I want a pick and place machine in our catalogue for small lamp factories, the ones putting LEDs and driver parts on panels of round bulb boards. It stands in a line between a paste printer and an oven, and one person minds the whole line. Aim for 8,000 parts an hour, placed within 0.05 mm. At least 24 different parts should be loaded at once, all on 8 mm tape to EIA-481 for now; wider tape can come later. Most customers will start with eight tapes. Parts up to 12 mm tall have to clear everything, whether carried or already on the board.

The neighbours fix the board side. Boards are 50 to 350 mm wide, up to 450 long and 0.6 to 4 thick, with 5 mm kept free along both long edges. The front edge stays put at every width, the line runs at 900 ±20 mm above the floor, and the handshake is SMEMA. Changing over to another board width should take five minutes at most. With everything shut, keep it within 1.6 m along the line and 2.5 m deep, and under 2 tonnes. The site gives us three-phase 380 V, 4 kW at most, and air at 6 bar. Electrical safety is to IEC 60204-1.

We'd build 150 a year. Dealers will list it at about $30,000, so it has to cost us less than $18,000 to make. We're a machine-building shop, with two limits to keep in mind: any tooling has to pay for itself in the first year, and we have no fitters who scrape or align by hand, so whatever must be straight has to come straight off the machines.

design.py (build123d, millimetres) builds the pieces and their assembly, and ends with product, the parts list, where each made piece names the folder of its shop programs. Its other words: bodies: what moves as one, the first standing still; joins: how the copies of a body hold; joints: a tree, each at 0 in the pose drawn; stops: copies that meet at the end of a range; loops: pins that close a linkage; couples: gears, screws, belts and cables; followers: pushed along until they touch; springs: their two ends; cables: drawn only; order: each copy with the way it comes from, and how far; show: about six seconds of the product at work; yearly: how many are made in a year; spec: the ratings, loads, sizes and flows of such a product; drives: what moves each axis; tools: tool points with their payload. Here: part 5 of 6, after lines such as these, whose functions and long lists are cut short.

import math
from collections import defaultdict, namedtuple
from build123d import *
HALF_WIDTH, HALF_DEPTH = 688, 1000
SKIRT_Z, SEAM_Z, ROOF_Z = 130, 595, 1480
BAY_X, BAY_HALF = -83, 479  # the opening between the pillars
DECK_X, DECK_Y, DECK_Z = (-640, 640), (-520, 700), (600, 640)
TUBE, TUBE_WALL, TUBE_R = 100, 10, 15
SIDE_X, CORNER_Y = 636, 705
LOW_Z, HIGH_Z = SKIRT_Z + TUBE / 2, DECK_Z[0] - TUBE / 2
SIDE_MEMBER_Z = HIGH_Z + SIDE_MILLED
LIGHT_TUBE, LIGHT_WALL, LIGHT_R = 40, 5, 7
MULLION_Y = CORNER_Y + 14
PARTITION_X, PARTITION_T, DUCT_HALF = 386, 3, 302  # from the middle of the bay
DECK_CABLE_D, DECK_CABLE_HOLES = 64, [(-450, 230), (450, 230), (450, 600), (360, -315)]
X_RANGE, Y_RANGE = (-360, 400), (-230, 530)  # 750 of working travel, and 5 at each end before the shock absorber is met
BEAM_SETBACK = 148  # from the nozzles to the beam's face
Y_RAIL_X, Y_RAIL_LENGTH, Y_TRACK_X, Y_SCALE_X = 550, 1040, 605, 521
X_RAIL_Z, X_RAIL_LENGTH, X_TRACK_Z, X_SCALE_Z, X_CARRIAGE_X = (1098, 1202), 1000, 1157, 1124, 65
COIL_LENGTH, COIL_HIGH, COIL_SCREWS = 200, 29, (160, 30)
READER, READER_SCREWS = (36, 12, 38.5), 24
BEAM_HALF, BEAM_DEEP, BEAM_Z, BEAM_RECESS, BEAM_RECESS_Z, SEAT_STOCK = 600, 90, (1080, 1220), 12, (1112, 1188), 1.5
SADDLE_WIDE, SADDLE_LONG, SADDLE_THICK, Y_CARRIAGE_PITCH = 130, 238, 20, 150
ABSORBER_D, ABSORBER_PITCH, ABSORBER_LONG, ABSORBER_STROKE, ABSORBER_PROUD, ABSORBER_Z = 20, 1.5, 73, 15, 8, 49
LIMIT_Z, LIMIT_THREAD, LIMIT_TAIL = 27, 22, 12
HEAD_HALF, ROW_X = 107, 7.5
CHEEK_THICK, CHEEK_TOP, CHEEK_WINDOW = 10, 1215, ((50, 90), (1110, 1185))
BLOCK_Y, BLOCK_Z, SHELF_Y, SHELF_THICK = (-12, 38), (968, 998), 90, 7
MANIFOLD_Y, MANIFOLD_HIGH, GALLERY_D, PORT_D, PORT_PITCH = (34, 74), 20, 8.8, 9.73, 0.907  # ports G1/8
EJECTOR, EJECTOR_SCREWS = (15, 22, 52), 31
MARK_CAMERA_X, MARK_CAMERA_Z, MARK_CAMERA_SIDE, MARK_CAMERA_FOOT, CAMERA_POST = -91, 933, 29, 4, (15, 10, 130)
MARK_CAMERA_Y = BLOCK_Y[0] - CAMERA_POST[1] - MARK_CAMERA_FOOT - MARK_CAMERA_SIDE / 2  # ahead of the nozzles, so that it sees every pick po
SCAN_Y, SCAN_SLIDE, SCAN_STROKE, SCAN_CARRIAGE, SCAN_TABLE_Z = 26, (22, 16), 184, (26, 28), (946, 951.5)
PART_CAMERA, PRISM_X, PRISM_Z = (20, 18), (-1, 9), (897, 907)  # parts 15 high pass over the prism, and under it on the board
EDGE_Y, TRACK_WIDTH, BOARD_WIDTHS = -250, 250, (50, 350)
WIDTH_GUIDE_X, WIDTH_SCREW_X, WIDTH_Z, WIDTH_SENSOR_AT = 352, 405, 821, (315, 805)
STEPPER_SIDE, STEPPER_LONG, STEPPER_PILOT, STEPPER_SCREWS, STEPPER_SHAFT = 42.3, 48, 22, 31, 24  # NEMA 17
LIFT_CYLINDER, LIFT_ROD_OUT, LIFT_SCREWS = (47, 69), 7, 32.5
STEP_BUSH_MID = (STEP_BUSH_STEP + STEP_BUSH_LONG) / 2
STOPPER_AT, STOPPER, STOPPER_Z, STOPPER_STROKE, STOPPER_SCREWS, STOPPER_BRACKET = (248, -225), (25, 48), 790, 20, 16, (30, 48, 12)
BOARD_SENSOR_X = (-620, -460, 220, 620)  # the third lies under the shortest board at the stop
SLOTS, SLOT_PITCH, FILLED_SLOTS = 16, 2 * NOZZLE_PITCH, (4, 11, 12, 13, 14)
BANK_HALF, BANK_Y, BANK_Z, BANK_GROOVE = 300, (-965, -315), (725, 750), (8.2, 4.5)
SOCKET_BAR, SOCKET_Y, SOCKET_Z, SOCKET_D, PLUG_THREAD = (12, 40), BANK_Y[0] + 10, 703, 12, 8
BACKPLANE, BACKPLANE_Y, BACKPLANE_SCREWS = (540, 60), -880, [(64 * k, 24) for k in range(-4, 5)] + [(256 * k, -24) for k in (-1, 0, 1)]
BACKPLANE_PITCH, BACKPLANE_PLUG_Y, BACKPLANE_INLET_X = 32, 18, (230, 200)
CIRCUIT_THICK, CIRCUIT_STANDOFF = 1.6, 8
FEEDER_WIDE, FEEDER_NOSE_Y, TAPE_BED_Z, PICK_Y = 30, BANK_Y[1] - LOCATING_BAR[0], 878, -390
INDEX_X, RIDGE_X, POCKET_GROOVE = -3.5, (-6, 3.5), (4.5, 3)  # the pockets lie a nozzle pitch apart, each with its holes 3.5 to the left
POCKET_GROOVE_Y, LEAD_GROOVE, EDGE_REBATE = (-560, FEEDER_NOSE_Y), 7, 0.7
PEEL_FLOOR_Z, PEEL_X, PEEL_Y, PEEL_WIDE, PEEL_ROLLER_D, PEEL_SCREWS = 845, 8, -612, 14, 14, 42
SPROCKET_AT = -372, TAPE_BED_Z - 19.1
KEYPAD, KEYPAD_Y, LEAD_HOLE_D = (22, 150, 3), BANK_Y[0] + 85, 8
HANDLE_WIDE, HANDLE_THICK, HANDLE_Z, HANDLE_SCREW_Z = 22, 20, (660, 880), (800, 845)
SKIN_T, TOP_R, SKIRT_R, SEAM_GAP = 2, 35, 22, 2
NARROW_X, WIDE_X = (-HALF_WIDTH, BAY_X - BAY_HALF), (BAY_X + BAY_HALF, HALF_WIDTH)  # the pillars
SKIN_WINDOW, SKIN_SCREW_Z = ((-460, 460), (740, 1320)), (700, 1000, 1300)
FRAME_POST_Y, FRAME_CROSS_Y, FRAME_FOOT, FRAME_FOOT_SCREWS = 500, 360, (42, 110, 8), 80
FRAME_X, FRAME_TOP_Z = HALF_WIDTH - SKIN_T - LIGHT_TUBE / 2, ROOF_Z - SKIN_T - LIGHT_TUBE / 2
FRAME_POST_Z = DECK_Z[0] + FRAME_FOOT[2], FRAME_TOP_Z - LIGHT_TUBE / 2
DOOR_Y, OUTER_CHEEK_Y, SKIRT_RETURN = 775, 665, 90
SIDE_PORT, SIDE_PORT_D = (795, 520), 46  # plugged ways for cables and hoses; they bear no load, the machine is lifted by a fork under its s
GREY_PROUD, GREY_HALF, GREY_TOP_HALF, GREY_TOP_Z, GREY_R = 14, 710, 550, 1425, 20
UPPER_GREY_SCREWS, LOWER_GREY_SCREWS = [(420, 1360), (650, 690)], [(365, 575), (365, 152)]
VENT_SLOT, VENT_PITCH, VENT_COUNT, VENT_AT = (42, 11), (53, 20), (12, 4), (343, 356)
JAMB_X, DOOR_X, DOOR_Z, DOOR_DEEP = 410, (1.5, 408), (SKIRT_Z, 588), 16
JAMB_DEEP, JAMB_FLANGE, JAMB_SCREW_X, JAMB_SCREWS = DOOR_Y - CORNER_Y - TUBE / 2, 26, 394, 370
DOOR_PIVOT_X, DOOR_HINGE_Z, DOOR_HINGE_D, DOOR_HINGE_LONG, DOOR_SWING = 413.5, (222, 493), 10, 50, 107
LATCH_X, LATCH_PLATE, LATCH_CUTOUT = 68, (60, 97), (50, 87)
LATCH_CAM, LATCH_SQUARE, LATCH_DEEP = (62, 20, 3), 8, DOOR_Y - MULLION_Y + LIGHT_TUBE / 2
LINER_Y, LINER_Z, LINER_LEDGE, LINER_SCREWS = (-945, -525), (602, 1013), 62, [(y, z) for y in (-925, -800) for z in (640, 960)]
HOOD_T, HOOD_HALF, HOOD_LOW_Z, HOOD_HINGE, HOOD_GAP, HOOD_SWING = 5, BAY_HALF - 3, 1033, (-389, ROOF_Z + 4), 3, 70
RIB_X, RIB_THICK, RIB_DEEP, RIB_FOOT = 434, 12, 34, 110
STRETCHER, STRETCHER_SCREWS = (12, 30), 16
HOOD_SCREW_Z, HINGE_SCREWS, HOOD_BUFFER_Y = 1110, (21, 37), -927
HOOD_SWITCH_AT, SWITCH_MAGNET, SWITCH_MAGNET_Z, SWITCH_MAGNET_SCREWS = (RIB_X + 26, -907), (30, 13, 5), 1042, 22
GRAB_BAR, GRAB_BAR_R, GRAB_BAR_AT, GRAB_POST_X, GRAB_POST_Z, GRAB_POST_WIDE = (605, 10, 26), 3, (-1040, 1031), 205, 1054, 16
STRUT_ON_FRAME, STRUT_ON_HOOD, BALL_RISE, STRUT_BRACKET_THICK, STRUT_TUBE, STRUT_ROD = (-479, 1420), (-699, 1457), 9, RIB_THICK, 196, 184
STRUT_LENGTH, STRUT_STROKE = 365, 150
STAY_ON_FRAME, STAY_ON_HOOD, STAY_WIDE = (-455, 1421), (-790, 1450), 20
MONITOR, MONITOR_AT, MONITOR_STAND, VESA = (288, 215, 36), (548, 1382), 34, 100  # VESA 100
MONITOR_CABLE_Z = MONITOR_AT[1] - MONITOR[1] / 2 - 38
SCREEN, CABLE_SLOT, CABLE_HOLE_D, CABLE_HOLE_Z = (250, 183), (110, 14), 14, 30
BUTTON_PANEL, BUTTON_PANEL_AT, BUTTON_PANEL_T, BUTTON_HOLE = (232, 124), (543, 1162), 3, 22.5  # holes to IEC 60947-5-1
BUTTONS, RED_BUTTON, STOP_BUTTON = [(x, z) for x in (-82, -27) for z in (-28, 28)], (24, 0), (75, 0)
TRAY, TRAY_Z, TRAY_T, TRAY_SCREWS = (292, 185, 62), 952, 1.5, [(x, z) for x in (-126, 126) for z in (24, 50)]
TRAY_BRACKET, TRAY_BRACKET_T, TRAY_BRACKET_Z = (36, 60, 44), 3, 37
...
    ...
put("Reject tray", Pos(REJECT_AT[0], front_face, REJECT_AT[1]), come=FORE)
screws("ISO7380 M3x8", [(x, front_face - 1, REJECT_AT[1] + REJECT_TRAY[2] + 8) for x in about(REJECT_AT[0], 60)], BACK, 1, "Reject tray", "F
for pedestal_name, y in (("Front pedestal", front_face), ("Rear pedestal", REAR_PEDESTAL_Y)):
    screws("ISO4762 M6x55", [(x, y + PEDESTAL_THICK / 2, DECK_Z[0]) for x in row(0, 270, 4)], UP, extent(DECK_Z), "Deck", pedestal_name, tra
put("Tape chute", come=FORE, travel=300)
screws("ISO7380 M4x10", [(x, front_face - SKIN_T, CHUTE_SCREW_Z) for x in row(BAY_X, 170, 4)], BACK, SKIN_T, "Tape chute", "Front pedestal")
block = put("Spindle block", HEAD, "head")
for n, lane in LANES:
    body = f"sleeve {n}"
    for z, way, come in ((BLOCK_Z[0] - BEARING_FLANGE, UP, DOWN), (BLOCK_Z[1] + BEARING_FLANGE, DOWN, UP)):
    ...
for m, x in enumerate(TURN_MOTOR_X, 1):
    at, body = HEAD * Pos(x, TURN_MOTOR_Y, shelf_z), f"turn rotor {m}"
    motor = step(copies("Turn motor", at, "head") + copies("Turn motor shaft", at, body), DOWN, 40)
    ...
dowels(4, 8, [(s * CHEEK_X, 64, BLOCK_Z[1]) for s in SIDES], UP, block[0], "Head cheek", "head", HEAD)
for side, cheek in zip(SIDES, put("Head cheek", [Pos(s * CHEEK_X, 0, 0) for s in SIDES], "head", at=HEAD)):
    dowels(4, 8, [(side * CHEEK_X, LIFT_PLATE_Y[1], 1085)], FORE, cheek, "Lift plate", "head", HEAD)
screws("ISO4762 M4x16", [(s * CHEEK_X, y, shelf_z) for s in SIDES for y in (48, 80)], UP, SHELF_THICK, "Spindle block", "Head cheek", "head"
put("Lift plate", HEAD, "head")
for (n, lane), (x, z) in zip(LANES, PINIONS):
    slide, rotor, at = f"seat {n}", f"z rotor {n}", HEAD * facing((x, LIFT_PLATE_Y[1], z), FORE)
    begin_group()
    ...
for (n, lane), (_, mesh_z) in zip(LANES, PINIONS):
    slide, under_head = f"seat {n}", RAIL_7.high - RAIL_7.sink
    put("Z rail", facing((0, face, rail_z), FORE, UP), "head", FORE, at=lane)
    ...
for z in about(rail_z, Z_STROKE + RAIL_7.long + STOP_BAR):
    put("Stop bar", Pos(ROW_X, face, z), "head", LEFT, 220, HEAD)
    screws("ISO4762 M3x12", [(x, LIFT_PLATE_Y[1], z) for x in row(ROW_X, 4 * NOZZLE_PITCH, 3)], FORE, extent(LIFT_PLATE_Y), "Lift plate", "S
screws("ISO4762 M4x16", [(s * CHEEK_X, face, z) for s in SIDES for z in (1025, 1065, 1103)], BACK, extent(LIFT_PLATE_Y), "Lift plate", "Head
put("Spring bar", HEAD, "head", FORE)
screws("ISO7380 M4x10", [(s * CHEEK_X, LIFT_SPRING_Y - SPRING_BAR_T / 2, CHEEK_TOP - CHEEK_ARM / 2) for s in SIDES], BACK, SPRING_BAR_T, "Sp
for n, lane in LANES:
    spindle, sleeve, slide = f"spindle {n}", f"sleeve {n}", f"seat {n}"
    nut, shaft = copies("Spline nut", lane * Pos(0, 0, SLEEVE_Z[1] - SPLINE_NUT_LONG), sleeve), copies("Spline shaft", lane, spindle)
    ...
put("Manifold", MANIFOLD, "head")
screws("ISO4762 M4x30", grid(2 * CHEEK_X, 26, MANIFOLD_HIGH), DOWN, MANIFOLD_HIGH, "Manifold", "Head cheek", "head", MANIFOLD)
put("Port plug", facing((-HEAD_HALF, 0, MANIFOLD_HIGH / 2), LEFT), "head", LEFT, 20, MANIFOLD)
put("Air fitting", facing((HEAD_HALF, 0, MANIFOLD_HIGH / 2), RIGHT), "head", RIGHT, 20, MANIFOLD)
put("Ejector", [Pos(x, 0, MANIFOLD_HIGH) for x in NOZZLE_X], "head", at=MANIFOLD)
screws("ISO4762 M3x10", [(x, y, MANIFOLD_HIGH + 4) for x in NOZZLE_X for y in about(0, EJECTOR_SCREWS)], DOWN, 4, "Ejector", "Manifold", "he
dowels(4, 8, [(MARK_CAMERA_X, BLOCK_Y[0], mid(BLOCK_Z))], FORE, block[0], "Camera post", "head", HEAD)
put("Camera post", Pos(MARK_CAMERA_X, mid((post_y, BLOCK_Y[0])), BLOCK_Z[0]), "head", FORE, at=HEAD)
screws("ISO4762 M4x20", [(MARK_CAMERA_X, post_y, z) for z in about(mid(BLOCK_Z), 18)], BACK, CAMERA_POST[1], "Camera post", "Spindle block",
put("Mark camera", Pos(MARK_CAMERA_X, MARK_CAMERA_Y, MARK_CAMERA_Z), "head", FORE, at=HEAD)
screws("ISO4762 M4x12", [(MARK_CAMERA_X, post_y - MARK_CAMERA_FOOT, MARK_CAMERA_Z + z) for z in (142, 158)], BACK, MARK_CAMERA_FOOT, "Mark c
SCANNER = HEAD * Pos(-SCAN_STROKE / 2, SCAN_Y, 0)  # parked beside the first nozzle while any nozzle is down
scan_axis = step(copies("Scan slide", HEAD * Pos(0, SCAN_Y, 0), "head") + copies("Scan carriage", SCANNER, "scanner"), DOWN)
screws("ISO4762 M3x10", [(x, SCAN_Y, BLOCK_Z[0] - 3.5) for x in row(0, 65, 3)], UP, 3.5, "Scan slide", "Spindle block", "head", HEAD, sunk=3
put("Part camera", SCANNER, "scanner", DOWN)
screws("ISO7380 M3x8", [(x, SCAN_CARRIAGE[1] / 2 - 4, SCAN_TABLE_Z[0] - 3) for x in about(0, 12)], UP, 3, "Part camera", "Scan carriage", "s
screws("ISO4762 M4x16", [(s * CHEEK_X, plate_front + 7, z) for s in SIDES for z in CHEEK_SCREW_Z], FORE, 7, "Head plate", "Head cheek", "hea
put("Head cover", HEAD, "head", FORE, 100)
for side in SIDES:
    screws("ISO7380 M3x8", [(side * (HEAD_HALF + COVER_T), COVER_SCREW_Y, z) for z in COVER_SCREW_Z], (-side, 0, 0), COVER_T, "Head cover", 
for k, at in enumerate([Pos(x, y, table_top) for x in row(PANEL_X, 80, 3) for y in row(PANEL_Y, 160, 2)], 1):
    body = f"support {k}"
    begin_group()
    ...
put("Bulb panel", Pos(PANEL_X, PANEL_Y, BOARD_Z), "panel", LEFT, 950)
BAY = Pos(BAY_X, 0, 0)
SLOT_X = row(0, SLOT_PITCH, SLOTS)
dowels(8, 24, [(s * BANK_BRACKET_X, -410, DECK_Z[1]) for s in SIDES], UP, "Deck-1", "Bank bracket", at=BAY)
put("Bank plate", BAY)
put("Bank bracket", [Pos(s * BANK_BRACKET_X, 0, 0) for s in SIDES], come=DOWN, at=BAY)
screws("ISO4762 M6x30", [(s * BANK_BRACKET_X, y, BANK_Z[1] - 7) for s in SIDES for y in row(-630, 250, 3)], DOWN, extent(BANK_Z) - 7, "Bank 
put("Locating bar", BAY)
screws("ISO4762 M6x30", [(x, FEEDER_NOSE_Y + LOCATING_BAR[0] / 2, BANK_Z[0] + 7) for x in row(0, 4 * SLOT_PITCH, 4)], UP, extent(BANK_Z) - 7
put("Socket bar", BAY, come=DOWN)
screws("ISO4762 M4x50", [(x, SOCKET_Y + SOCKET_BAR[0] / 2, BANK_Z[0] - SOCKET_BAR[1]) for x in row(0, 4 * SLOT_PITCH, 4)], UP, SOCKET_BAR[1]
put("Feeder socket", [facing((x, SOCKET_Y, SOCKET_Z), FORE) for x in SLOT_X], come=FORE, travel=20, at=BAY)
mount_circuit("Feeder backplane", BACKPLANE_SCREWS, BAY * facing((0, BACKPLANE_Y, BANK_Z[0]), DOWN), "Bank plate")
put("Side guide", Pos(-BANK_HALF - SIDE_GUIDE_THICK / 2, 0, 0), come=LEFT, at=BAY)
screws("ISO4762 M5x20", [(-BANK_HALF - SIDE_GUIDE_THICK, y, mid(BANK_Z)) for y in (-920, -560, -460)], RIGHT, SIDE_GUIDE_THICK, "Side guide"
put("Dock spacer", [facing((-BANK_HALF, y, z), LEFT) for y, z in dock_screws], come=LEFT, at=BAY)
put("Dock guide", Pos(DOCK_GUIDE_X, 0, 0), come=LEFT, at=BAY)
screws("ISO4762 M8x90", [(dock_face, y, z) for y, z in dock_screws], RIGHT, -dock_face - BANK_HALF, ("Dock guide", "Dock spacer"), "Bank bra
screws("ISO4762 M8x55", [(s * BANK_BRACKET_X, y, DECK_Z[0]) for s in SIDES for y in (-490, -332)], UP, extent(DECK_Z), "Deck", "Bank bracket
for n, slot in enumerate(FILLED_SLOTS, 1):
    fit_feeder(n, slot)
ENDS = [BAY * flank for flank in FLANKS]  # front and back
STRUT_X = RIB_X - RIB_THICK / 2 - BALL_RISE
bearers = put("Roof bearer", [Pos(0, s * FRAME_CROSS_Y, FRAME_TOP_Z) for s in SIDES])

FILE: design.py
for flank in FLANKS:
    frame_rail = put("Frame rail", Pos(-FRAME_X, 0, FRAME_TOP_Z), come=LEFT, at=flank)
    posts = put("Frame post", [Pos(-FRAME_X, s * FRAME_POST_Y, mid(FRAME_POST_Z)) for s in SIDES], come=DOWN, at=flank)
    feet = put("Frame foot", [Pos(1 - FRAME_X, s * FRAME_POST_Y, DECK_Z[0]) for s in SIDES], come=DOWN, at=flank)
    join("weld", frame_rail, bearers + posts)
    JOINS.extend([post, foot, "weld"] for post, foot in zip(posts, feet))
for end, bearer in zip(ENDS, bearers):
    join("weld", put("Strut bracket", [Pos(s * (STRUT_X + BALL_RISE + STRUT_BRACKET_THICK / 2), 0, 0) for s in SIDES], come=DOWN, at=end), [bearer])
for end in ENDS:
    for side in SIDES:
        put("Ball stud", facing((side * (STRUT_X + BALL_RISE), *STRUT_ON_FRAME), (-side, 0, 0)), "frame", (-side, 0, 0), 12, end)
end_group("cover frame", UP, 900)
for flank in FLANKS:
    screws("ISO4762 M8x20", [(6 - FRAME_X, y, FRAME_POST_Z[0]) for s in SIDES for y in about(s * FRAME_POST_Y, FRAME_FOOT_SCREWS)], DOWN, FRAME_FOOT[2], "Frame foot", "Side member", at=flank)
put("Chain trough", come=BACK, travel=1300)
screws("ISO7380 M5x10", [(FRAME_X - LIGHT_TUBE / 2 - SKIN_T, s * FRAME_POST_Y, TROUGH_Z[1] - 12) for s in SIDES], RIGHT, SKIN_T, "Chain trough", "Frame post", travel=40)
y_chain = fit_chain_end(Pos(Y_CHAIN_X, Y_CHAIN_ANCHOR, TROUGH_Z[0] + SKIN_T) * ALONG_Y, "Chain trough", "frame"), y_chain_top


def fit_in_panel(name, at, thick, nut="Button nut"):
    put(name, at=at, travel=50)
    put(nut, Pos(0, 0, -thick), come=DOWN, travel=45, at=at)


def fit_stop_button(at, thick):
    put("Stop guard", at=at)
    fit_in_panel("Stop button", at * Pos(0, 0, 2), thick + 2)


def on_front(x, z):
    return facing((x, -HALF_DEPTH, z), FORE)


def on_back(x, z):
    return facing((mid(WIDE_X) - x, HALF_DEPTH, z), BACK, LEFT)


def fit_console():
    at = on_front(*MONITOR_AT)
    begin_group()
    step(copies("Monitor", at * Pos(0, 0, MONITOR_STAND)) + copies("Screen", at * Pos(0, 0, MONITOR_STAND)))
    put("Monitor bracket", come=DOWN, at=at)
    screws("ISO7380 M4x8", grid(VESA, VESA, MONITOR_STAND - SKIN_T), UP, SKIN_T, "Monitor bracket", "Monitor", at=at)
    end_group("monitor", FORE)
    screws("ISO7380 M4x8", grid(24, 80, -SKIN_T), UP, SKIN_T, "Console band", "Monitor bracket", at=at)
    at = on_front(*BUTTON_PANEL_AT)
    begin_group()
    put("Button panel", at)
    for name, place in [("Push button", place) for place in BUTTONS] + [("Red button", RED_BUTTON)]:
        fit_in_panel(name, at * Pos(*place, BUTTON_PANEL_T), BUTTON_PANEL_T)
    fit_stop_button(at * Pos(*STOP_BUTTON, BUTTON_PANEL_T), BUTTON_PANEL_T)
    end_group("button panel", FORE)
    screws("ISO7380 M4x8", grid(BUTTON_PANEL[0] - 14, BUTTON_PANEL[1] - 14, BUTTON_PANEL_T), DOWN, BUTTON_PANEL_T, "Button panel", "Console band", at=at)
    at = Pos(mid(WIDE_X), -HALF_DEPTH, TRAY_Z)
    begin_group()
    tray = put("Keyboard tray", at)
    join("weld", put("Tray bracket", [Pos(0, 0, TRAY_BRACKET_Z) * Rot(0, turn, 0) for turn in (0, 180)], at=at), tray)
    end_group("keyboard tray", FORE)
    screws("ISO7380 M5x12", [(x, -TRAY_T - TRAY_BRACKET_T, z) for x, z in TRAY_SCREWS], BACK, TRAY_BRACKET_T + TRAY_T + SKIN_T, ("Tray bracket", "Keyboard tray", "Console band"), None, at=at, travel=110)
    put("Tray nut", [facing((x, SKIN_T, z), BACK) for x, z in TRAY_SCREWS], come=BACK, travel=15, at=at)
    grommets = put("Round grommet", facing((0, -TRAY_T, CABLE_HOLE_Z), FORE), come=FORE, travel=110, at=at) + put("Long grommet", on_front(MONITOR_AT[0], MONITOR_CABLE_Z), come=FORE)
    join("snap", grommets, ["Console band-1"])
    join("rests", put("Keyboard", Pos(0, -TRAY[1] / 2 - 8, TRAY_T), travel=70, at=at) + put("Tray lid", Pos(0, 0, TRAY[2]), travel=20, at=at), tray)
    put("Signal tower", Pos(*TOWER_AT, ROOF_Z))
    screws("ISO7380 M4x10", grid(TOWER_SCREWS, TOWER_SCREWS, 4), DOWN, 4, "Signal tower", "Console band", at=Pos(*TOWER_AT, ROOF_Z), travel=260)
    fit_stop_button(on_back(0, BUTTON_PANEL_AT[1]), SKIN_T)
    fit_in_panel("Isolator", on_back(0, ISOLATOR_Z), SKIN_T)


def fit_service_panel():
    at = on_front(*SERVICE_AT)
    begin_group()
    well = put("Service well", Pos(0, 0, -SERVICE_DEEP), at=at)
    join("weld", put("Service frame", at=at), well)
    join("snap", put("Service socket", [Pos(*place, SKIN_T - SERVICE_DEEP) for place in SERVICE_SOCKETS], at=at), well)
    end_group("service panel", FORE)
    screws("ISO7380 M4x8", grid(SERVICE_FRAME[0] - 15, SERVICE_FRAME[1] - 15, SKIN_T), DOWN, SKIN_T, "Service frame", "Service skirt", at=at)


def fit_inlets():
    fit_in_panel("Mains gland", on_back(GLAND_X, INLET_Z), SKIN_T, "Inlet nut")
    for x in HANDSHAKE_X:
        put("Handshake socket", at=on_back(x, INLET_Z))
        screws("ISO7380 M3x8", grid(HANDSHAKE_SCREWS, HANDSHAKE_SCREWS, HANDSHAKE_FLANGE[1]), DOWN, HANDSHAKE_FLANGE[1], "Handshake socket", "Inlet skirt", at=on_back(x, INLET_Z))


# Pillars and sides: TIG stitch welded at the corners, and dressed
for side, pillar, skirts, bands in ((-1, NARROW_X, ["Narrow skirt"] * 2, ["Narrow band"] * 2), (1, WIDE_X, ["Service skirt", "Inlet skirt"], ["Console band", "Rear band"])):
    outer_x, inner_x, inward = side * (HALF_WIDTH - SKIN_T / 2), BAY_X + side * (BAY_HALF + SKIN_T / 2), (-side, 0, 0)
    for end, flank, skirt_name in zip(SIDES, FLANKS, skirts):
        begin_group()
        skirt = put(skirt_name, Pos(mid(pillar), 0, 0) * flank)
        cheeks = put("Outer cheek", Pos(outer_x, 0, 0) * flank, come=(side, 0, 0)) + put("Inner cheek", Pos(inner_x, 0, 0) * flank, come=inward)
        hand = -side * end
        jamb = put("Jamb", Pos(0, -DOOR_Y, mid(DOOR_Z)) * Rot(0, 90 - 90 * hand, 0), come=(-hand, 0, 0), at=BAY * flank)
        pins = put("Hinge pin", [Pos(hand * DOOR_PIVOT_X, -DOOR_Y - DOOR_HINGE_D / 2, z) * Rot(0, 0, 90 - 90 * hand) for z in DOOR_HINGE_Z], come=FORE, travel=20, at=BAY * flank)
        join("weld", skirt, cheeks)
        join("weld", jamb, cheeks[1:] + pins)
        weld_earth_stud("pillar", facing((side * (HALF_WIDTH - SKIN_T), end * PILLAR_EARTH_Y, EARTH_Z), inward), cheeks[:1])
        if pillar == WIDE_X:
            (fit_service_panel if end < 0 else fit_inlets)()
        end_group(f"pillar of {skirt[0]}", (0, end, 0), 400)
        screws("ISO7380 M5x10", [(side * HALF_WIDTH, end * (OUTER_CHEEK_Y + 20), z) for z in about(mid((LOW_Z, SIDE_MEMBER_Z)), 190)], inward, SKIN_T, "Outer cheek", "Corner post")
        screws("ISO7380 M5x10", [(hand * JAMB_SCREW_X, JAMB_DEEP - SKIN_T - DOOR_Y, z) for z in about(mid(DOOR_Z), JAMB_SCREWS)], BACK, SKIN_T, "Jamb", "Front member" if end < 0 else "Rear member", at=BAY * flank)
        join("snap", put("Hole plug", facing((side * HALF_WIDTH, end * SIDE_PORT[0], SIDE_PORT[1]), (side, 0, 0)), come=(side, 0, 0)), cheeks[:1])
    begin_group()
    skin = put("Side skin", Pos(outer_x, 0, 0) * FLANKS[side > 0])
    weld_earth_stud("pillar", facing((side * (HALF_WIDTH - SKIN_T), *SKIN_EARTH_AT), inward), skin)
    halves = []
    for end, flank, band_name in zip(SIDES, FLANKS, bands):
        halves += put(band_name, Pos(mid(pillar), 0, 0) * flank, come=(0, end, 0))
        join("weld", halves[-1:], skin + put("Upper cheek", Pos(inner_x, 0, 0) * flank, come=inward))
    join("weld", halves[:1], halves[1:])
    if pillar == WIDE_X:
        fit_console()
    end_group(f"side of {skin[0]}", (side, 0, 0), 350)
    screws("ISO7380 M5x10", [(side * HALF_WIDTH, s * FRAME_POST_Y, z) for s in SIDES for z in SKIN_SCREW_Z], inward, SKIN_T, "Side skin", "Frame post")

# Bay liners, blanking panel and roof
for side, name in zip(SIDES, ("Left liner", "Right liner")):
    put(name, Pos(side * BAY_HALF, 0, 0), travel=450, at=BAY)
    screws("ISO7380 M4x8", [(side * (BAY_HALF - SKIN_T), y, z) for y, z in LINER_SCREWS], (side, 0, 0), SKIN_T, name, f"Upper cheek-{2 + side}", at=BAY)
put("Blanking panel", facing((BAY_X, DOOR_Y, 0), BACK, LEFT), come=BACK, travel=250)
for side in SIDES:
    screws("ISO7380 M4x8", [(side * (BAY_HALF - SKIN_T), y, z) for y, z in LINER_SCREWS], (side, 0, 0), SKIN_T, "Blanking panel", f"Upper cheek-{3 - side}", at=ENDS[1])
fit_unit("Air unit", AIR_UNIT_LONG, facing((AIR_UNIT_X, DOOR_Y + SKIN_T, AIR_Z), BACK, DOWN), "Blanking panel")
fit_in_panel("Air inlet", facing((AIR_INLET_X, DOOR_Y + SKIN_T, AIR_Z), BACK), SKIN_T, "Inlet nut")
put("Roof", Pos(BAY_X, 0, ROOF_Z))

# Hoods. Open, the gas springs (36 N m) hold the weight (32 N m) up against the stays; shut, the weight (40 N m) outdoes them (35 N m).
on_frame, on_hood = Vector(0, *STRUT_ON_FRAME), Vector(0, *STRUT_ON_HOOD)
STRUT_SHUT = (on_hood - on_frame).length

for which, end, ledges in zip(("front", "rear"), ENDS, (("Left liner", "Right liner"), ("Blanking panel",) * 2)):
    hood = f"{which} hood"
    for side, ledge in zip(SIDES, ledges):
        clinch(6, [(side * RIB_X, HOOD_BUFFER_Y, LINER_Z[1])], DOWN, ledge, at=end)
    buffers = put("Buffer", [Pos(s * RIB_X, HOOD_BUFFER_Y, LINER_Z[1]) for s in SIDES], at=end)
    put("Hood switch", Pos(*HOOD_SWITCH_AT, LINER_Z[1]), at=end)
    screws("ISO7380 M4x10", [(HOOD_SWITCH_AT[0], y, LINER_Z[1] + 4) for y in about(HOOD_SWITCH_AT[1], 44)], DOWN, 4, "Hood switch", ledges[1], at=end)
    begin_group()
    put("Hood window", end, hood)
    ribs = put("Hood rib", [Pos(s * RIB_X, 0, 0) for s in SIDES], hood, (0, 1, -1), at=end)
    put("Finishing washer", [facing((s * RIB_X, -HALF_DEPTH, HOOD_SCREW_Z), FORE) for s in SIDES], hood, FORE, at=end)
    screws("ISO7380 M5x16", [(s * RIB_X, -HALF_DEPTH - 1.5, HOOD_SCREW_Z) for s in SIDES], BACK, HOOD_T + 1.5, "Hood window", "Hood rib", hood, end)
    stretcher_y = HOOD_T + STRETCHER[0] / 2 - HALF_DEPTH
    put("Hood stretcher", Pos(0, stretcher_y, GRAB_POST_Z), hood, BACK, 120, end)
    for side in SIDES:
        screws("ISO4762 M4x20", [(side * (RIB_X + RIB_THICK / 2), stretcher_y, z) for z in about(GRAB_POST_Z, STRETCHER_SCREWS)], (-side, 0, 0), RIB_THICK, "Hood rib", "Hood stretcher", hood, end)
    at = end * facing((RIB_X + RIB_THICK / 2, HOOD_SWITCH_AT[1], SWITCH_MAGNET_Z), RIGHT)
    put("Switch magnet", body=hood, travel=10, at=at)
    screws("ISO7380 M3x10", [(y, 0, SWITCH_MAGNET[2]) for y in about(0, SWITCH_MAGNET_SCREWS)], DOWN, SWITCH_MAGNET[2], "Switch magnet", "Hood rib", hood, at)
    put("Grab post", [Pos(s * GRAB_POST_X, 0, 0) for s in SIDES], hood, FORE, at=end)
    screws("ISO7380 M5x25", [(s * GRAB_POST_X, HOOD_T + STRETCHER[0] - HALF_DEPTH, GRAB_POST_Z) for s in SIDES], FORE, HOOD_T + STRETCHER[0], ("Hood stretcher", "Hood window"), "Grab post", hood, end)
    put("Grab bar", Pos(0, *GRAB_BAR_AT), hood, FORE, at=end)
    screws("ISO7380 M4x16", [(s * GRAB_POST_X, GRAB_BAR_AT[0] - GRAB_BAR[1] / 2, GRAB_BAR_AT[1]) for s in SIDES], BACK, GRAB_BAR[1], "Grab bar", "Grab post", hood, end)
    for side in SIDES:
        step(copies("Roof leaf", end * Pos(side * RIB_X, *HOOD_HINGE)) + copies("Hood leaf", end * Pos(side * RIB_X, *HOOD_HINGE), hood))
        put("Ball stud", facing((side * (STRUT_X + BALL_RISE), *STRUT_ON_HOOD), (-side, 0, 0)), hood, (-side, 0, 0), 12, end)
    screws("ISO7380 M5x16", [(s * RIB_X, HOOD_HINGE[0] - y, ROOF_Z + 3) for s in SIDES for y in HINGE_SCREWS], DOWN, 3 + HOOD_T, ("Hood leaf", "Hood window"), "Hood rib", hood, end)
    end_group(hood, UP, 500)
    screws("ISO7380 M5x10", [(s * RIB_X, HOOD_HINGE[0] + y, ROOF_Z + 3) for s in SIDES for y in HINGE_SCREWS], DOWN, 3 + SKIN_T, ("Roof leaf", "Roof"), "Roof bearer", at=end)
    joint(hood, "hinge", "frame", hood, point(end, RIB_X, *HOOD_HINGE), heading(end, LEFT), (0, HOOD_SWING), holds_by="hand")  # moved by hand, and held up by its gas springs
    stop(hood, 0, ribs[0], buffers[0])
    for side, hand in zip(SIDES, ("left", "right")):
        stay, x, along = f"{hood} {hand} stay", side * (RIB_X + RIB_THICK / 2), stay_span(0).normalized()
        bushes = [(facing((x, *STAY_ON_FRAME), (side, 0, 0)), "Strut bracket", "frame"), (facing((x, *STAY_ON_HOOD), (side, 0, 0)), "Hood rib", hood)]
        x += side * STEP_BUSH_MID
        way_out = [numbers(heading(end, (side * 20, 0, 0))), [0, 0, -70], numbers(heading(end, (-side * 140, 200, 0))), [0, 0, -410], [0, -1900, 0]]
        stop(hood, HOOD_SWING, *hang_on_bushes("Hood stay", facing((x, *STAY_ON_FRAME), RIGHT, tuple(along)), stay, "Step bush", bushes, end, path=way_out))
        joint(stay, "hinge", "frame", stay, point(end, x, *STAY_ON_FRAME), RIGHT)
        LOOPS.append({"between": [stay, hood], "at": point(end, x, *STAY_ON_HOOD), "axis": list(RIGHT), "type": "slot", "along": numbers(heading(end, along))})
        tube, piston, along = f"{hood} {hand} strut", f"{hood} {hand} rod", tuple((on_frame - on_hood).normalized())
        step(copies("Strut tube", end * facing((side * STRUT_X, *STRUT_ON_HOOD), along), tube) + copies("Strut rod", end * facing((side * STRUT_X, *STRUT_ON_FRAME), along), piston),
             path=[numbers(heading(end, (-side * 90, 0, 0))), [0, 0, -480], [0, -1900, 0]])
        joint(tube, "hinge", hood, tube, point(end, side * STRUT_X, *STRUT_ON_HOOD), RIGHT)  # both ends are clipped ball sockets
        joint(piston, "slide", tube, piston, point(end, side * STRUT_X, *STRUT_ON_FRAME), heading(end, along), [round(STRUT_LENGTH - pushed - STRUT_SHUT, 1) for pushed in (STRUT_STROKE, 0)])
        LOOPS.append({"between": [piston, "frame"], "at": point(end, side * STRUT_X, *STRUT_ON_FRAME), "axis": list(RIGHT)})

    # Doors: the latch's cam reaches behind the mullion, and draws the door against the buffer. The front ones open on the tape bins only; the rear ones need a key.
    housing, grip = ("Latch housing", "Latch grip") if which == "front" else ("Lock housing", "Lock barrel")
    door_buffer = put("Buffer", facing((0, -MULLION_Y - LIGHT_TUBE / 2, mid((LOW_Z, HIGH_Z))), FORE), come=FORE, travel=20, at=end)[0]
    for side, hand in zip(SIDES, ("left", "right")):
        door, latch = f"{which} {hand} door", f"{which} {hand} latch"
        pivot, at = (side * DOOR_PIVOT_X, -DOOR_Y - DOOR_HINGE_D / 2), end * facing((side * LATCH_X, -DOOR_Y, mid(DOOR_Z)), FORE, (side, 0, 0))
        begin_group()
        leaf = put("Door", facing((0, -DOOR_Y, mid(DOOR_Z)), BACK, (side, 0, 0)), door, at=end)
        join("weld", put("Hinge socket", [Pos(*pivot, z) * Rot(0, 0, 90 - 90 * side) for z in DOOR_HINGE_Z], door, FORE, at=end), leaf)
        weld_earth_stud("door", end * facing((side * DOOR_EARTH_X, SKIN_T - DOOR_Y, EARTH_Z), BACK), leaf, door)
        lock = step(copies(housing, at, door) + copies(grip, at, latch), UP, 100, at)
        join("snap", lock[:1], leaf)
        end_group(door, path=[[0, 0, 11.5], numbers(heading(end, (0, -350, 0)))])
        from_the_side = [numbers(heading(end, (0, 65, 0))), [-900, 0, 0]]
        put("Latch cam", Pos(0, 0, -LATCH_DEEP), latch, at=at, path=from_the_side)
        screws("ISO7380 M5x10", [(0, 0, -LATCH_DEEP - LATCH_CAM[2])], UP, 0, (), grip, latch, at, path=from_the_side)
        joint(latch, "hinge", door, latch, at.position, heading(at, UP), (0, 90), holds_by=lock)
        joint(door, "hinge", "frame", door, point(end, *pivot, DOOR_HINGE_Z[0]), (0, 0, side), (0, DOOR_SWING), after={latch: 90})
        stop(door, 0, leaf[0], door_buffer)

# Electrical panel: wired on the bench, and pushed in from the left
FLOOR = Pos(0, 0, ELECTRIC_Z)
begin_group()
electric_panel = put("Electric panel", FLOOR)
for name, (spots, size) in UNITS.items():
    for spot in spots:
        fit_unit(name, size[1], FLOOR * Pos(*spot), "Electric panel")
din_rail = put("Din rail", FLOOR * Pos(*DIN_RAIL_AT))
join("clamp", [put(name, FLOOR * Pos(x, DIN_RAIL_AT[1]), come=RIGHT, travel=490 - x)[0] for name, x in SWITCHGEAR], din_rail)
screws("ISO7380 M4x8", [(x, DIN_RAIL_AT[1], 1) for x in about(DIN_RAIL_AT[0], DIN_RAIL_LONG - 24)], DOWN, 1, "Din rail", "Electric panel", at=FLOOR)
mount_circuit("Motion card", MOTION_CARD_SCREWS, FLOOR * Pos(*MOTION_CARD_AT), "Electric panel")
mount_circuit("IO board", IO_BOARD_SCREWS, FLOOR * Pos(*IO_BOARD_AT), "Electric panel")
fit_unit("Earth bar", EARTH_BAR[1], FLOOR * Pos(*EARTH_BAR_AT), "Electric panel")
for flank in FLANKS:
    at = flank * FLOOR * Pos(*FAN_AT)
    put("Fan bracket", at)
    screws("ISO7380 M4x8", [(FAN_BRACKET[2] - 9, y, SKIN_T) for y in about(0, 100)], DOWN, SKIN_T, "Fan bracket", "Electric panel", at=at)
    at *= facing((SKIN_T, 0, VENT_AT[1] - ELECTRIC_Z), RIGHT)
    put("Fan", at=at)
    screws("ISO4762 M4x30", grid(FAN_SCREWS, FAN_SCREWS, FAN_THICK), DOWN, FAN_THICK, "Fan", "Fan bracket", at=at)
join("rests", put("Tape bin", [Pos(s * TAPE_BIN_X, HOUSING_Y[0] + 2) for s in SIDES], at=BAY * FLOOR), electric_panel)  # each is drawn straight out through its door
begin_group()
bin_housing, housing_back = put("Bin housing", BAY), put("Housing back", BAY, come=BACK)
join("weld", housing_back, bin_housing + put("Tape divider", BAY * Pos(0, HOUSING_Y[1], DIVIDER[2]) * Rot(0, -45, 0), come=DOWN, travel=280))
end_group("bin housing", UP, 280)
screws("ISO7380 M4x8", [(s * (PARTITION_X + HOUSING_FOOT - 8), y, SKIN_T) for s in SIDES for y in row(mid(HOUSING_Y), 170, 3)], DOWN, SKIN_T, "Bin housing", "Electric panel", at=BAY * FLOOR)
end_group("electrical panel", path=[[0, 0, 3.5], [-1450, 0, 0]])
for flank in FLANKS:
    screws("ISO4762 M6x16", [(-SIDE_X - 6, y, ELECTRIC_Z) for y in row(0, 500, 3)], DOWN, ELECTRIC_PANEL_T, "Electric panel", "Sill", at=flank)

# Grey side covers, on standoffs
for k, flank in enumerate(FLANKS, 1):
    for name, standoff, length, pattern in (("Upper side cover", "Short standoff", GREY_PROUD - SKIN_T, UPPER_GREY_SCREWS), ("Lower side cover", "Long standoff", GREY_PROUD, LOWER_GREY_SCREWS)):
        at, spots = flank * facing((-HALF_WIDTH - GREY_PROUD, 0, 0), RIGHT), [(s * y, z) for y, z in pattern for s in SIDES]
        put(standoff, [facing((y, z, SKIN_T + length), DOWN) for y, z in spots], come=DOWN, at=at)
        if name == "Upper side cover":
            clinch(5, [(y, z, SKIN_T + length) for y, z in spots], UP, f"Side skin-{k}", at=at)
            put(name, come=DOWN, at=at)
        else:
            FIXINGS.extend(Fixing(5, 8, (at * Pos(y, z, SKIN_T + length)).position, heading(at, UP), 0, (), "Sill" if z < LOW_Z else "Side member", 0, 0) for y, z in spots)
            begin_group()
            weld_earth_stud("cover", at * Pos(0, EARTH_Z, SKIN_T), put(name, at=at))
            end_group(f"lower side cover {k}", DOWN, at=at)
        put("Finishing washer", [facing((y, z, 0), DOWN) for y, z in spots], come=DOWN, at=at)
        screws("ISO7380 M5x10", [(y, z, -1.5) for y, z in spots], UP, SKIN_T + 1.5, name, None, at=at)

# ---------------------------------------------------------------- Cables and air lines

POWER, SIGNAL, EARTH, AIR, ORANGE = "black rubber", "grey plastic", "green plastic", "blue plastic", "orange plastic"
INPUT, OUTPUT, BUS = ("IO board", "inputs"), ("IO board", "outputs"), ("Motion card", "bus")
LOOM_Y, LOOM_Z = -215, 455  # the looms run behind the bin housing and under the base's cross members; their ties and clips are left out


def wire(d, finish, corners, body="frame", at=HERE):
    """A cable along straight runs, rounded at each corner."""
    corners = [(at * Pos(*corner)).position for corner in corners]
    runs = [b - a for a, b in zip(corners, corners[1:])]
    through = []
    for k, run in enumerate(runs):
        way, bend = run.normalized(), min(5 * d, run.length / (1 if k in (0, len(runs) - 1) else 2))
        marks = [0, run.length - bend] if k == 0 else [bend, run.length - bend]
        marks = marks[:1] + [run.length] if k == len(runs) - 1 else marks
        marks = marks if marks[1] - marks[0] > d else [0] if k == 0 else [run.length] if k == len(runs) - 1 else [run.length / 2]
        through += [[body, numbers(corners[k] + way * s), numbers(way)] for s in marks]
    CABLES.append({"d": d, "finish": finish, "through": through})


TAKEN = defaultdict(int)


def plug(name, copy=0):
    """The next free plug or terminal on top of a unit of the electrical panel. On a board, copy names the kind of socket."""
    k = TAKEN[name, copy]
    TAKEN[name, copy] += 1
    if name in UNITS:
        wide, long, high = UNITS[name][1]
        return point(PLACES[name][copy], (k % 4 - 1.5) * wide / 5, (k // 4 - 1) * long / 5, high + PLUG_HIGH)
    if name == "Earth bar":
        return point(PLACES[name][copy], 0, row(0, -EARTH_BAR[1] / EARTH_WAYS, EARTH_WAYS)[k], EARTH_BAR[2] - 8)
    if name in SOCKETS:
        pin, which = divmod(k, len(SOCKETS[name][copy]))
        x, y = SOCKETS[name][copy][which]
        return point(PLACES[name][-1], x + SIDES[pin % 2] * 2.5 * ((pin + 1) // 2), y, CIRCUIT_THICK)
    return point(PLACES[name][copy], row(0, 6, SWITCHGEAR_WIDE[name] // 6)[k // 2], SIDES[k % 2] * 32, SWITCHGEAR_HIGH - 18)


def riser(name, copy=0):
    x, y, z = plug(name, copy)
    return [(x, y, z), (x, y, LOOM_Z + len(CABLES) % 5 * 7)]


def loom(source, x, y, z=LOOM_Z):
    """From a unit to a point under the deck, round the bin housing."""
    route = riser(*source)
    (front_y, front_x), (back_y, _) = sorted([(y, x), route[0][1::-1]])
    return route + [(front_x, LOOM_Y, z)] * (front_y < LOOM_Y < back_y) + [(x, y, z)]


def link(d, finish, a, b):
    terminal, above = riser(*b)
    wire(d, finish, loom(a, *above) + [terminal])


def to_front_pillar(source, lane, *end):
    """Forward between the cross members, and up inside the console pillar."""
    x = WIDE_X[0] + 24 + 14 * lane
    return loom(source, x, -610) + [(x, -890, LOOM_Z), (x, -890, end[0][2]), *end]


def through_deck(source, hole, *end):
    """Each lead takes the next lane of the hole: twelve round its wall, then four in the middle."""
    (x, y), lane = DECK_CABLE_HOLES[hole], TAKEN["Deck", hole]
    TAKEN["Deck", hole] += 1
    r, angle = (21, lane * math.pi / 6) if lane < 12 else (8, lane * math.pi / 2)
    x, y = x + r * math.cos(angle), y + r * math.sin(angle)
    return loom(source, x, y) + [(x, y, end[0][2]), *end]


# Supply rails
#   380 V, three phases and neutral, 16 A: gland, isolator, breaker, filter. Behind both contactors, 230 V from a phase to neutral: three gantry drives (9 A peak) and the motor supply.
#   48 V, 21 A (52 A for 5 s), motor supply, through the motor breaker: head drive, for ten Z servos and the scan servo (1.6 A, 4.8 A peak each) and five rotation steppers (0.7 A).
#   24 V, 25 A, first logic supply, live during a stop, through fused terminals: computer, monitor, motion card, both IO boards, safety relay, fans, the gantry drives' logic.
#   24 V, 25 A, second logic supply, behind the contactors, through fused terminals: stepper drive (three belt and two width motors, 2 A each) and feeder backplane (0.9 A a feeder, five at a time).
# Inputs and outputs
#   Motion card: to each gantry drive step, direction and a common enable; from each a ready line, so that one trip stops all three; CAN for homing, position and limits.
#     CAN also to the base IO board, stepper drive, feeders and head IO board, and from there on to the head drive. A stop input, and an isolated output and an input for each SMEMA socket.
#     The bus runs at 250 kbit/s, and ends in 120 ohm on the feeder backplane and in the head drive.
#   Gantry drives: a coil with its thermistor, a read head and two limit sensors each, by leads of their own. They brake by their motors; no axis has a holding brake.
#   Head drive: each motor and its encoder by one lead. Computer: both cameras, which it also powers.
#   Base IO board: board, width and cylinder sensors, valve pair, pressure switch, buttons, tower. Head IO board: ejector valves and vacuum sensors.
#   Safety relay: both stop buttons and both hood switches, in two channels, and the reset button. At once it tells the motion card, which brakes all axes within 0.1 s,
#     and vents the valve pair through the dump valve, so that the table sinks; 0.2 s later it opens the drives' safe torque off and drops the contactors.
#   Earth bar: the base, each pillar, side, lower side cover and rear door by a lead of its own; the front doors from the base; drives and supplies by their cables' cores.
gland_x = mid(WIDE_X) - GLAND_X
wire(12, POWER, [(gland_x, HALF_DEPTH + 40, INLET_Z), (gland_x, 870, INLET_Z), (mid(WIDE_X), 870, ISOLATOR_Z), (mid(WIDE_X), HALF_DEPTH - 40, ISOLATOR_Z)])
wire(8, POWER, riser("Breaker") + [(460, 620, LOOM_Z), (460, HALF_DEPTH - 30, LOOM_Z), (460, HALF_DEPTH - 30, ISOLATOR_Z), (mid(WIDE_X) - 9.5, HALF_DEPTH - 30, ISOLATOR_Z)])
wire(4, EARTH, riser("Earth bar") + [(gland_x - 7, 680, LOOM_Z), (gland_x - 7, 800, INLET_Z), (gland_x - 7, HALF_DEPTH - 10, INLET_Z)])

for a, b in [(("Breaker",), ("Mains filter",)), (("Mains filter",), ("Contactor", 1)), (("Contactor", 1), ("Contactor", 0)), (("Mains filter",), ("Logic supply", 0)), (("Motor supply",), ("Motor breaker",)),
             *[(("Contactor", 0), load) for load in (("Gantry drive", 0), ("Gantry drive", 1), ("Gantry drive", 2), ("Motor supply",), ("Logic supply", 1))]]:
    link(7, POWER, a, b)
for a, b in [(("Logic supply", 0), ("Terminal block",)), (("Logic supply", 1), ("Terminal block", 1)), (("Terminal block", 1), ("Stepper drive",)),
             *[(("Terminal block",), load) for load in (("Computer",), ("Motion card", "supply"), ("IO board", "supply"), ("Safety relay",))]]:
    link(5, POWER, a, b)
for load in [("Contactor", 0), ("Contactor", 1), ("Dump valve",), ("Motion card", "stop"), *[("Gantry drive", k) for k in range(3)]]:
    link(4, SIGNAL, ("Safety relay",), load)
for a, b in [(OUTPUT, ("Valve pair",)), (INPUT, ("Dump valve",)),
             (("Motion card", "computer"), ("Computer",)), (BUS, ("IO board", "bus")), (BUS, ("Stepper drive",)), *[(("Motion card", "drives"), ("Gantry drive", k)) for k in range(3)]]:
    link(4, SIGNAL, a, b)
for place in PLACES["Fan"]:
    x, y, z = point(place, 0, 0, FAN_THICK - 6)
    wire(4, POWER, riser("Terminal block") + [(x, y, LOOM_Z), (x, y, z + FAN / 2)])
air_y = DOOR_Y + SKIN_T + AIR_PORT_OUT
wire(8, AIR, through_deck(("Dump valve",), 1, (AIR_INLET_X, 420, 690), (AIR_INLET_X, 690, 690), (AIR_INLET_X, 690, AIR_Z), (AIR_INLET_X, DOOR_Y, AIR_Z)))
wire(8, AIR, [(AIR_INLET_X, DOOR_Y + 4, AIR_Z), (AIR_INLET_X, air_y + 60, AIR_Z), (AIR_INLET_X - 70, air_y + 60, AIR_Z), (AIR_INLET_X - 70, air_y, AIR_Z), (AIR_UNIT_X + AIR_UNIT_LONG / 2 - 5, air_y, AIR_Z)])
link(6, AIR, ("Dump valve",), ("Valve pair",))
for lane, x in enumerate(mid(WIDE_X) - x for x in HANDSHAKE_X):
    wire(5, SIGNAL, riser("Motion card", "handshake") + [(555 + 12 * lane, 620, 430), (555 + 12 * lane, 800, 430), (x, 920, INLET_Z), (x, HALF_DEPTH - 10, INLET_Z)])

# Earth leads: those of the pillars pass the corner posts, and those of the doors hang in a loop
for kind in ("base", "pillar", "cover"):
    for _, tip in EARTHED[kind]:
        x, y, z = point(tip, 0, 0, 0)
        gap_x = math.copysign(SIDE_X - TUBE / 2 - 11, x)
        first, *rest = {"base": [(x, y, LOOM_Z)], "cover": [point(tip, 0, 0, 120)], "pillar": [(gap_x, math.copysign(620, y), EARTH_Z), *[(gap_x, y, level) for level in sorted({EARTH_Z, z})]]}[kind]
        wire(3, EARTH, loom(("Earth bar",), *first) + rest + [(x, y, z)])
for body, tip in EARTHED["door"]:
    (x, y, z), ahead, before = point(tip, 0, 0, 0), point(tip, 0, 0, 40)[1], point(tip, 0, 0, 120)[1]
    if y < 0:
        rise, low = -CORNER_Y - EARTH_LOOP[0], z - EARTH_LOOP[1]
        wire(3, EARTH, [(x, -CORNER_Y, HIGH_Z - TUBE / 2 - EARTH_STUD_HIGH), (x, -CORNER_Y, low), (x, rise, low), (x, rise, mid((low, z)))])
    else:
        wire(3, EARTH, loom(("Earth bar",), x, before) + [(x, before, z - 140), (x, ahead, z - 140), (x, ahead, z - 90)])
    CABLES[-1]["through"].append([body, [x, y, z], numbers(heading(tip, DOWN))])

# Console and stop circuit
behind_buttons, monitor_y = 40 - HALF_DEPTH - BUTTON_PANEL_T, -HALF_DEPTH - MONITOR_STAND - MONITOR[2] / 2
for lane, (x, z) in enumerate([*BUTTONS, RED_BUTTON, STOP_BUTTON]):
    x, z = BUTTON_PANEL_AT[0] + x, BUTTON_PANEL_AT[1] + z
    wire(5, SIGNAL, to_front_pillar(("Safety relay",) if lane in (0, 5) else INPUT, lane, (x, -930, z), (x, behind_buttons - 2 * (lane == 5), z)))
for lane, (source, x) in enumerate((("Computer", -40), ("Computer", 10), ("Terminal block", 42)), 6):
    x += MONITOR_AT[0]
    wire(6, POWER, to_front_pillar((source,), lane, (x, -950, MONITOR_CABLE_Z), (x, monitor_y, MONITOR_CABLE_Z), (x, monitor_y, MONITOR_AT[1] - MONITOR[1] / 2)))
wire(3, POWER, to_front_pillar(("Computer",), 9, (mid(WIDE_X), -950, TRAY_Z + CABLE_HOLE_Z), (mid(WIDE_X), -1026, TRAY_Z + CABLE_HOLE_Z), (mid(WIDE_X), -1026, TRAY_Z + TRAY_T + 14)))
wire(5, SIGNAL, to_front_pillar(OUTPUT, 10, (*TOWER_AT, 1420), (*TOWER_AT, ROOF_Z)))
for x, z in SERVICE_SOCKETS:
    wire(5, SIGNAL, loom(("Computer",), SERVICE_AT[0], -610) + [(SERVICE_AT[0], -880, SERVICE_AT[1] + z), (SERVICE_AT[0], SERVICE_DEEP + 16 - HALF_DEPTH, SERVICE_AT[1] + z)])
wire(5, SIGNAL, riser("Safety relay") + [(490, 620, LOOM_Z), (490, 900, LOOM_Z), (mid(WIDE_X), 900, BUTTON_PANEL_AT[1]), (mid(WIDE_X), HALF_DEPTH - 38, BUTTON_PANEL_AT[1])])
for place, hole in zip(PLACES["Hood switch"], (3, 0)):
    x, y, z = point(place, 0, 15, 14)
    side, y_out = math.copysign(1, x), -510 if y < 0 else 740
    wire(5, SIGNAL, through_deck(("Safety relay",), hole, (DECK_CABLE_HOLES[hole][0] + side * 45 * (y < 0), y_out, 660), (x, y_out, 660), (x, y_out, z), (x, y, z)))

# Conveyor
for lane, place in enumerate(PLACES["Feed motor"] + PLACES["Width motor"], 1):
    x, y, z = point(place, 0, 0, 8 - STEPPER_LONG)
    wire(5, POWER, through_deck(("Stepper drive",), 3 if y < 0 else int(x > 0), (x, y, 700 + 8 * lane), (x, y, z - STEPPER_SIDE / 2)))
for lane, x in enumerate(BOARD_SENSOR_X):
    side, y, z = math.copysign(1, x), EDGE_Y + 15, 765 + 6 * (lane % 2)
    wire(3, SIGNAL, through_deck(INPUT, int(x > 0), (side * 490, 170, z), (side * 490, y, z), (x, y, z), (x, y, WIDTH_Z - 10)))
for lane, (place, (side, long)) in enumerate(((PLACES["Lift cylinder"][0], LIFT_CYLINDER), (PLACES["Stopper cylinder"][0], STOPPER))):
    for k, (d, finish, source, sunk) in enumerate(((4, AIR, ("Valve pair",), 5), (3, SIGNAL, INPUT, 0), (4, AIR, ("Valve pair",), 5))):  # the switches' lead leaves between the ports
        x, y, z = point(place, side / 2 - sunk, 0, row(long / 2, long / 2 - 8, 3)[k])
        low = 660 + 15 * k
        route = [(470, 0, low), (x + 110, 0, low), (x + 50, y, z)] if lane == 0 else [(470, y, low + 60), (x + 22 + 21 * k, y, low + 60), (x + 22 + 21 * k, y, z)]
        wire(d, finish, through_deck(source, 1, (470, 160, low + 60 * lane), *route, (x, y, z)))
for place in PLACES["Limit sensor"][6:]:
    tail, (x, y, z) = point(place, 0, 0, -LIMIT_TAIL), point(place, 0, 0, -65)
    wire(3, SIGNAL, through_deck(INPUT, int(x > 0), (x, y, 680), (x, y, z), tail))

# Feeders: supply and bus to the backplane, a lead to each socket, and each feeder's plug lead
for lane, (source, finish) in enumerate(((("Terminal block", 1), ORANGE), (BUS, AIR))):
    x, z = BAY_X + BANK_HALF + 50 + 12 * lane, 662 + 12 * lane
    wire(7, finish, through_deck(source, 3, (x, -420, 700), (x, -860, 715), (x, -940, z), (BAY_X + BACKPLANE_INLET_X[lane], -940, z), (BAY_X + BACKPLANE_INLET_X[lane], BACKPLANE_Y + BACKPLANE_PLUG_Y, z), (BAY_X + BACKPLANE_INLET_X[lane], BACKPLANE_Y + BACKPLANE_PLUG_Y, BANK_Z[0] - CIRCUIT_STANDOFF - CIRCUIT_THICK)))
for x, header in zip(SLOT_X, row(0, BACKPLANE_PITCH, SLOTS)):
    wire(3, SIGNAL, [(x, SOCKET_Y + 14, SOCKET_Z), (x, SOCKET_Y + 23, SOCKET_Z), (header, BACKPLANE_Y - 40, SOCKET_Z - 12), (header, BACKPLANE_Y - BACKPLANE_PLUG_Y, SOCKET_Z - 12), (header, BACKPLANE_Y - BACKPLANE_PLUG_Y, BANK_Z[0] - CIRCUIT_STANDOFF - CIRCUIT_THICK)], at=BAY)
for slot in FILLED_SLOTS:
    x, out = SLOT_PITCH / 2, BANK_Y[0] - HANDLE_THICK - 18
    wire(4, POWER, [(0, BANK_Y[0] - PLUG_THREAD, SOCKET_Z), (0, out, SOCKET_Z), (x, out, SOCKET_Z + 22), (x, BANK_Y[0] - 24, 770), (x, BANK_Y[0] - 8, 830), (x, BANK_Y[0] - 8, TAPE_BED_Z + 17),
                    (4, BANK_Y[0] + 20, TAPE_BED_Z + 17), (4, BANK_Y[0] + 20, TAPE_BED_Z + 3)], at=BAY * Pos(SLOT_X[slot], 0, 0))
    at, keypad_end, top, sprocket_y = BAY * Pos(SLOT_X[slot] + mid(RIDGE_X), 0, 0), KEYPAD_Y + KEYPAD[1] / 2, TAPE_BED_Z + 0.7, SPROCKET_AT[0]
    sunk = TAPE_BED_Z - POCKET_GROOVE[1] / 2
    for side in SIDES:  # flat leads from the keypad's drivers run between the lanes
        for x in (4 * side, 5.2 * side):
            wire(1, SIGNAL, [(x, keypad_end, top), (x, PEEL_Y - 28, top), (x, PEEL_Y - 28, PEEL_FLOOR_Z + 12), (x, PEEL_Y - 16, PEEL_FLOOR_Z + 12)], at=at)
        for x, y in ((0.8 * side, sprocket_y + 1), (2.6 * side, sprocket_y - 1)):
            wire(1, SIGNAL, [(x, keypad_end, top), (x, PEEL_Y + 30, top), (x, POCKET_GROOVE_Y[0], sunk), (x, y - 20, sunk), (2.6 * side, y, sunk), (2.6 * side, y, SPROCKET_AT[1] + 11)], at=at)

# Gantry: up the rear right corner, through the Y chain to the beam, and through the X chain to the head
for lane, place in enumerate(PLACES["Limit sensor"][:4]):
    (x, y, z), out = point(place, 0, 0, -LIMIT_TAIL), point(place, 0, 0, -30)
    inner = math.copysign(505, x)
    wire(3, SIGNAL, through_deck(("Gantry drive", lane // 2), lane // 2 * 2, (inner, 420, 655), (inner, out[1], 655), (inner, out[1], z), out, (x, y, z)))
CHAIN_LEADS = [*[(7, ORANGE, ("Gantry drive", k)) for k in range(3)],  # coils
               *[(3, SIGNAL, ("Gantry drive", k)) for k in (0, 1, 2, 2, 2)],  # read heads, and the two X limit sensors
               (8, POWER, ("Motor breaker",)), (8, AIR, ("Dump valve",)), *[(4, SIGNAL, ("Computer",))] * 2, (5, SIGNAL, BUS), (5, POWER, ("Terminal block",))]
for lane, (d, finish, source) in enumerate(CHAIN_LEADS):
    x, y, z = point(y_chain[0], -CHAIN_END[0] / 2, row(0, 7, 5)[lane // 3], row(0, 8, 3)[lane % 3])
    low, high = (level + sum(lead[0] for lead in CHAIN_LEADS[:lane]) + d / 2 for level in (690, 1288))
    wire(d, finish, through_deck(source, 2, (470, 730, low), (665, 730, low), (665, 730, high), (636, 600, high), (636, y - 50, high), (x, y - 50, z), (x, y, z)))
for (low, high), bodies, span in ((y_chain, ("frame", "beam"), Y_RANGE), (x_chain, ("beam", "head"), X_RANGE)):  # enclosed energy chains with the leads and the air line inside, drawn as one cable each
    way = heading(low, RIGHT)
    run = (high.position - low.position).dot(way) + (span[1] + ABSORBER_STROKE + CHAIN_END[0] + CHAIN_SPARE) / 2  # the bend stays ahead of the moving bracket with the shock absorber pressed home
    CABLES.append({"d": CHAIN_D, "finish": "black plastic", "through": [[bodies[0], numbers(low.position), numbers(way)], [bodies[0], point(low, run, 0, 0), numbers(way)],
                   [bodies[1], point(low, run, 0, CHAIN_LOOP), numbers(-way)], [bodies[1], numbers(high.position), numbers(-way)]]})
mast_end, x_anchor, back_y = point(y_chain[1], -CHAIN_END[0] / 2, 0, 0), point(x_chain[0], -CHAIN_END[0] / 2, 0, 0), BEAM_Y + BEAM_DEEP + 12


def from_mast(z):
    x, y, top = mast_end
    return [mast_end, (x, y - 45, top), (MAST_X - 50, y - 45, top), (MAST_X - 50, back_y, top), (MAST_X - 50, back_y, z)]


wire(16, POWER, from_mast(1200) + [(x_anchor[0] - 150, back_y, 1200), (x_anchor[0] - 150, back_y, 1320), (x_anchor[0] - 70, x_anchor[1], 1320), (x_anchor[0] - 70, x_anchor[1], x_anchor[2]), x_anchor], "beam")  # the head's leads, in one sleeve
for k, side in enumerate(SIDES):
    coil_z, tail_y = SADDLE_Z - COIL_HIGH / 2, SADDLE_Y + SADDLE_LONG / 2 + 18
    wire(6, ORANGE, from_mast(1170 - 10 * k) + [(side * Y_TRACK_X, back_y, 1170 - 10 * k), (side * Y_TRACK_X, tail_y, 1170 - 10 * k), (side * Y_TRACK_X, tail_y, coil_z), (side * Y_TRACK_X, SADDLE_Y + COIL_LENGTH / 2, coil_z)], "beam")
    wire(3, SIGNAL, from_mast(1140 - 8 * k) + [(side * 470, back_y, 1140 - 8 * k), (side * 470, back_y, coil_z), (side * 470, SADDLE_Y, coil_z), (side * (Y_SCALE_X - READER[1] / 2), SADDLE_Y, coil_z)], "beam")
    x, y, z = point(PLACES["Limit sensor"][4 + k], 0, 0, -LIMIT_TAIL)
    wire(3, SIGNAL, from_mast(1184) + [(side * (BEAM_HALF + 15), back_y, 1184), (side * (BEAM_HALF + 15), y, z), (x, y, z)], "beam")


def head_wire(d, finish, *corners):
    wire(d, finish, corners, "head", HEAD)


def from_arm(x, z=0):
    arm = (-CHAIN_END[0] / 2, BEAM_SETBACK + BEAM_DEEP / 2, BEAM_Z[1] + CHAIN_LOOP + CHAIN_END[1] / 2 + z)
    return arm, (x, *arm[1:])

drive_low, drive_top = about(HEAD_DRIVE_Z, HEAD_DRIVE[0])
duct_y, board_y, arm_z, ejector_top = plate_front - 5, plate_back + CIRCUIT_STANDOFF + CIRCUIT_THICK, from_arm(0)[0][2], CHEEK_TOP + MANIFOLD_HIGH + EJECTOR[2]
head_wire(8, POWER, *from_arm(-60), (-60, 95, arm_z), (-60, 95, drive_top))
for kind, y in (("supply", 160), ("bus", 175)):
    x, down = SOCKETS["IO board"][kind][0]
    head_wire(5, SIGNAL, *from_arm(x, -6), (x, y, HEAD_DRIVE_Z - down), (x, board_y, HEAD_DRIVE_Z - down))
x, down = SOCKETS["IO board"]["bus"][1]
head_wire(5, SIGNAL, (x, board_y, HEAD_DRIVE_Z - down), (x, 175, HEAD_DRIVE_Z - down), (x, 175, 1335), (x, 95, 1335), (x, 95, drive_top))  # the bus goes on to the head drive
head_wire(8, AIR, *from_arm(-75, 5), (-75, mid(MANIFOLD_Y), 1350), (HEAD_HALF + 48, mid(MANIFOLD_Y), 1350), (HEAD_HALF + 48, mid(MANIFOLD_Y), CHEEK_TOP + MANIFOLD_HIGH / 2), (HEAD_HALF + 19, mid(MANIFOLD_Y), CHEEK_TOP + MANIFOLD_HIGH / 2))
head_wire(5, ORANGE, *from_arm(-122, -3), (-122, 127, arm_z), (-122, 127, X_TRACK_Z + 18), (-COIL_LENGTH / 2, 127, X_TRACK_Z + 18))
head_wire(3, SIGNAL, *from_arm(-114, 3), (-114, 128, arm_z), (-114, 128, X_SCALE_Z), (-READER[0] / 2, 128, X_SCALE_Z))
head_wire(4, SIGNAL, *from_arm(MARK_CAMERA_X, 8), (MARK_CAMERA_X, MARK_CAMERA_Y, 1335), (MARK_CAMERA_X, MARK_CAMERA_Y, MARK_CAMERA_Z + 134))
head_wire(4, SIGNAL, *from_arm(-93, -8), (-93, 100, arm_z - 8), (-93, 100, 1030), (-74, 100, 990), (-74, 100, 925), (0, 100, 925), (0, 80, 925))
CABLES[-1]["through"].append(["scanner", point(SCANNER, 0, PART_CAMERA[1] - SCAN_CARRIAGE[1] / 2, 925), list(FORE)])
head_wire(3, POWER, (-85, duct_y, BLOCK_Z[0]), (-85, duct_y, drive_low))  # scan servo
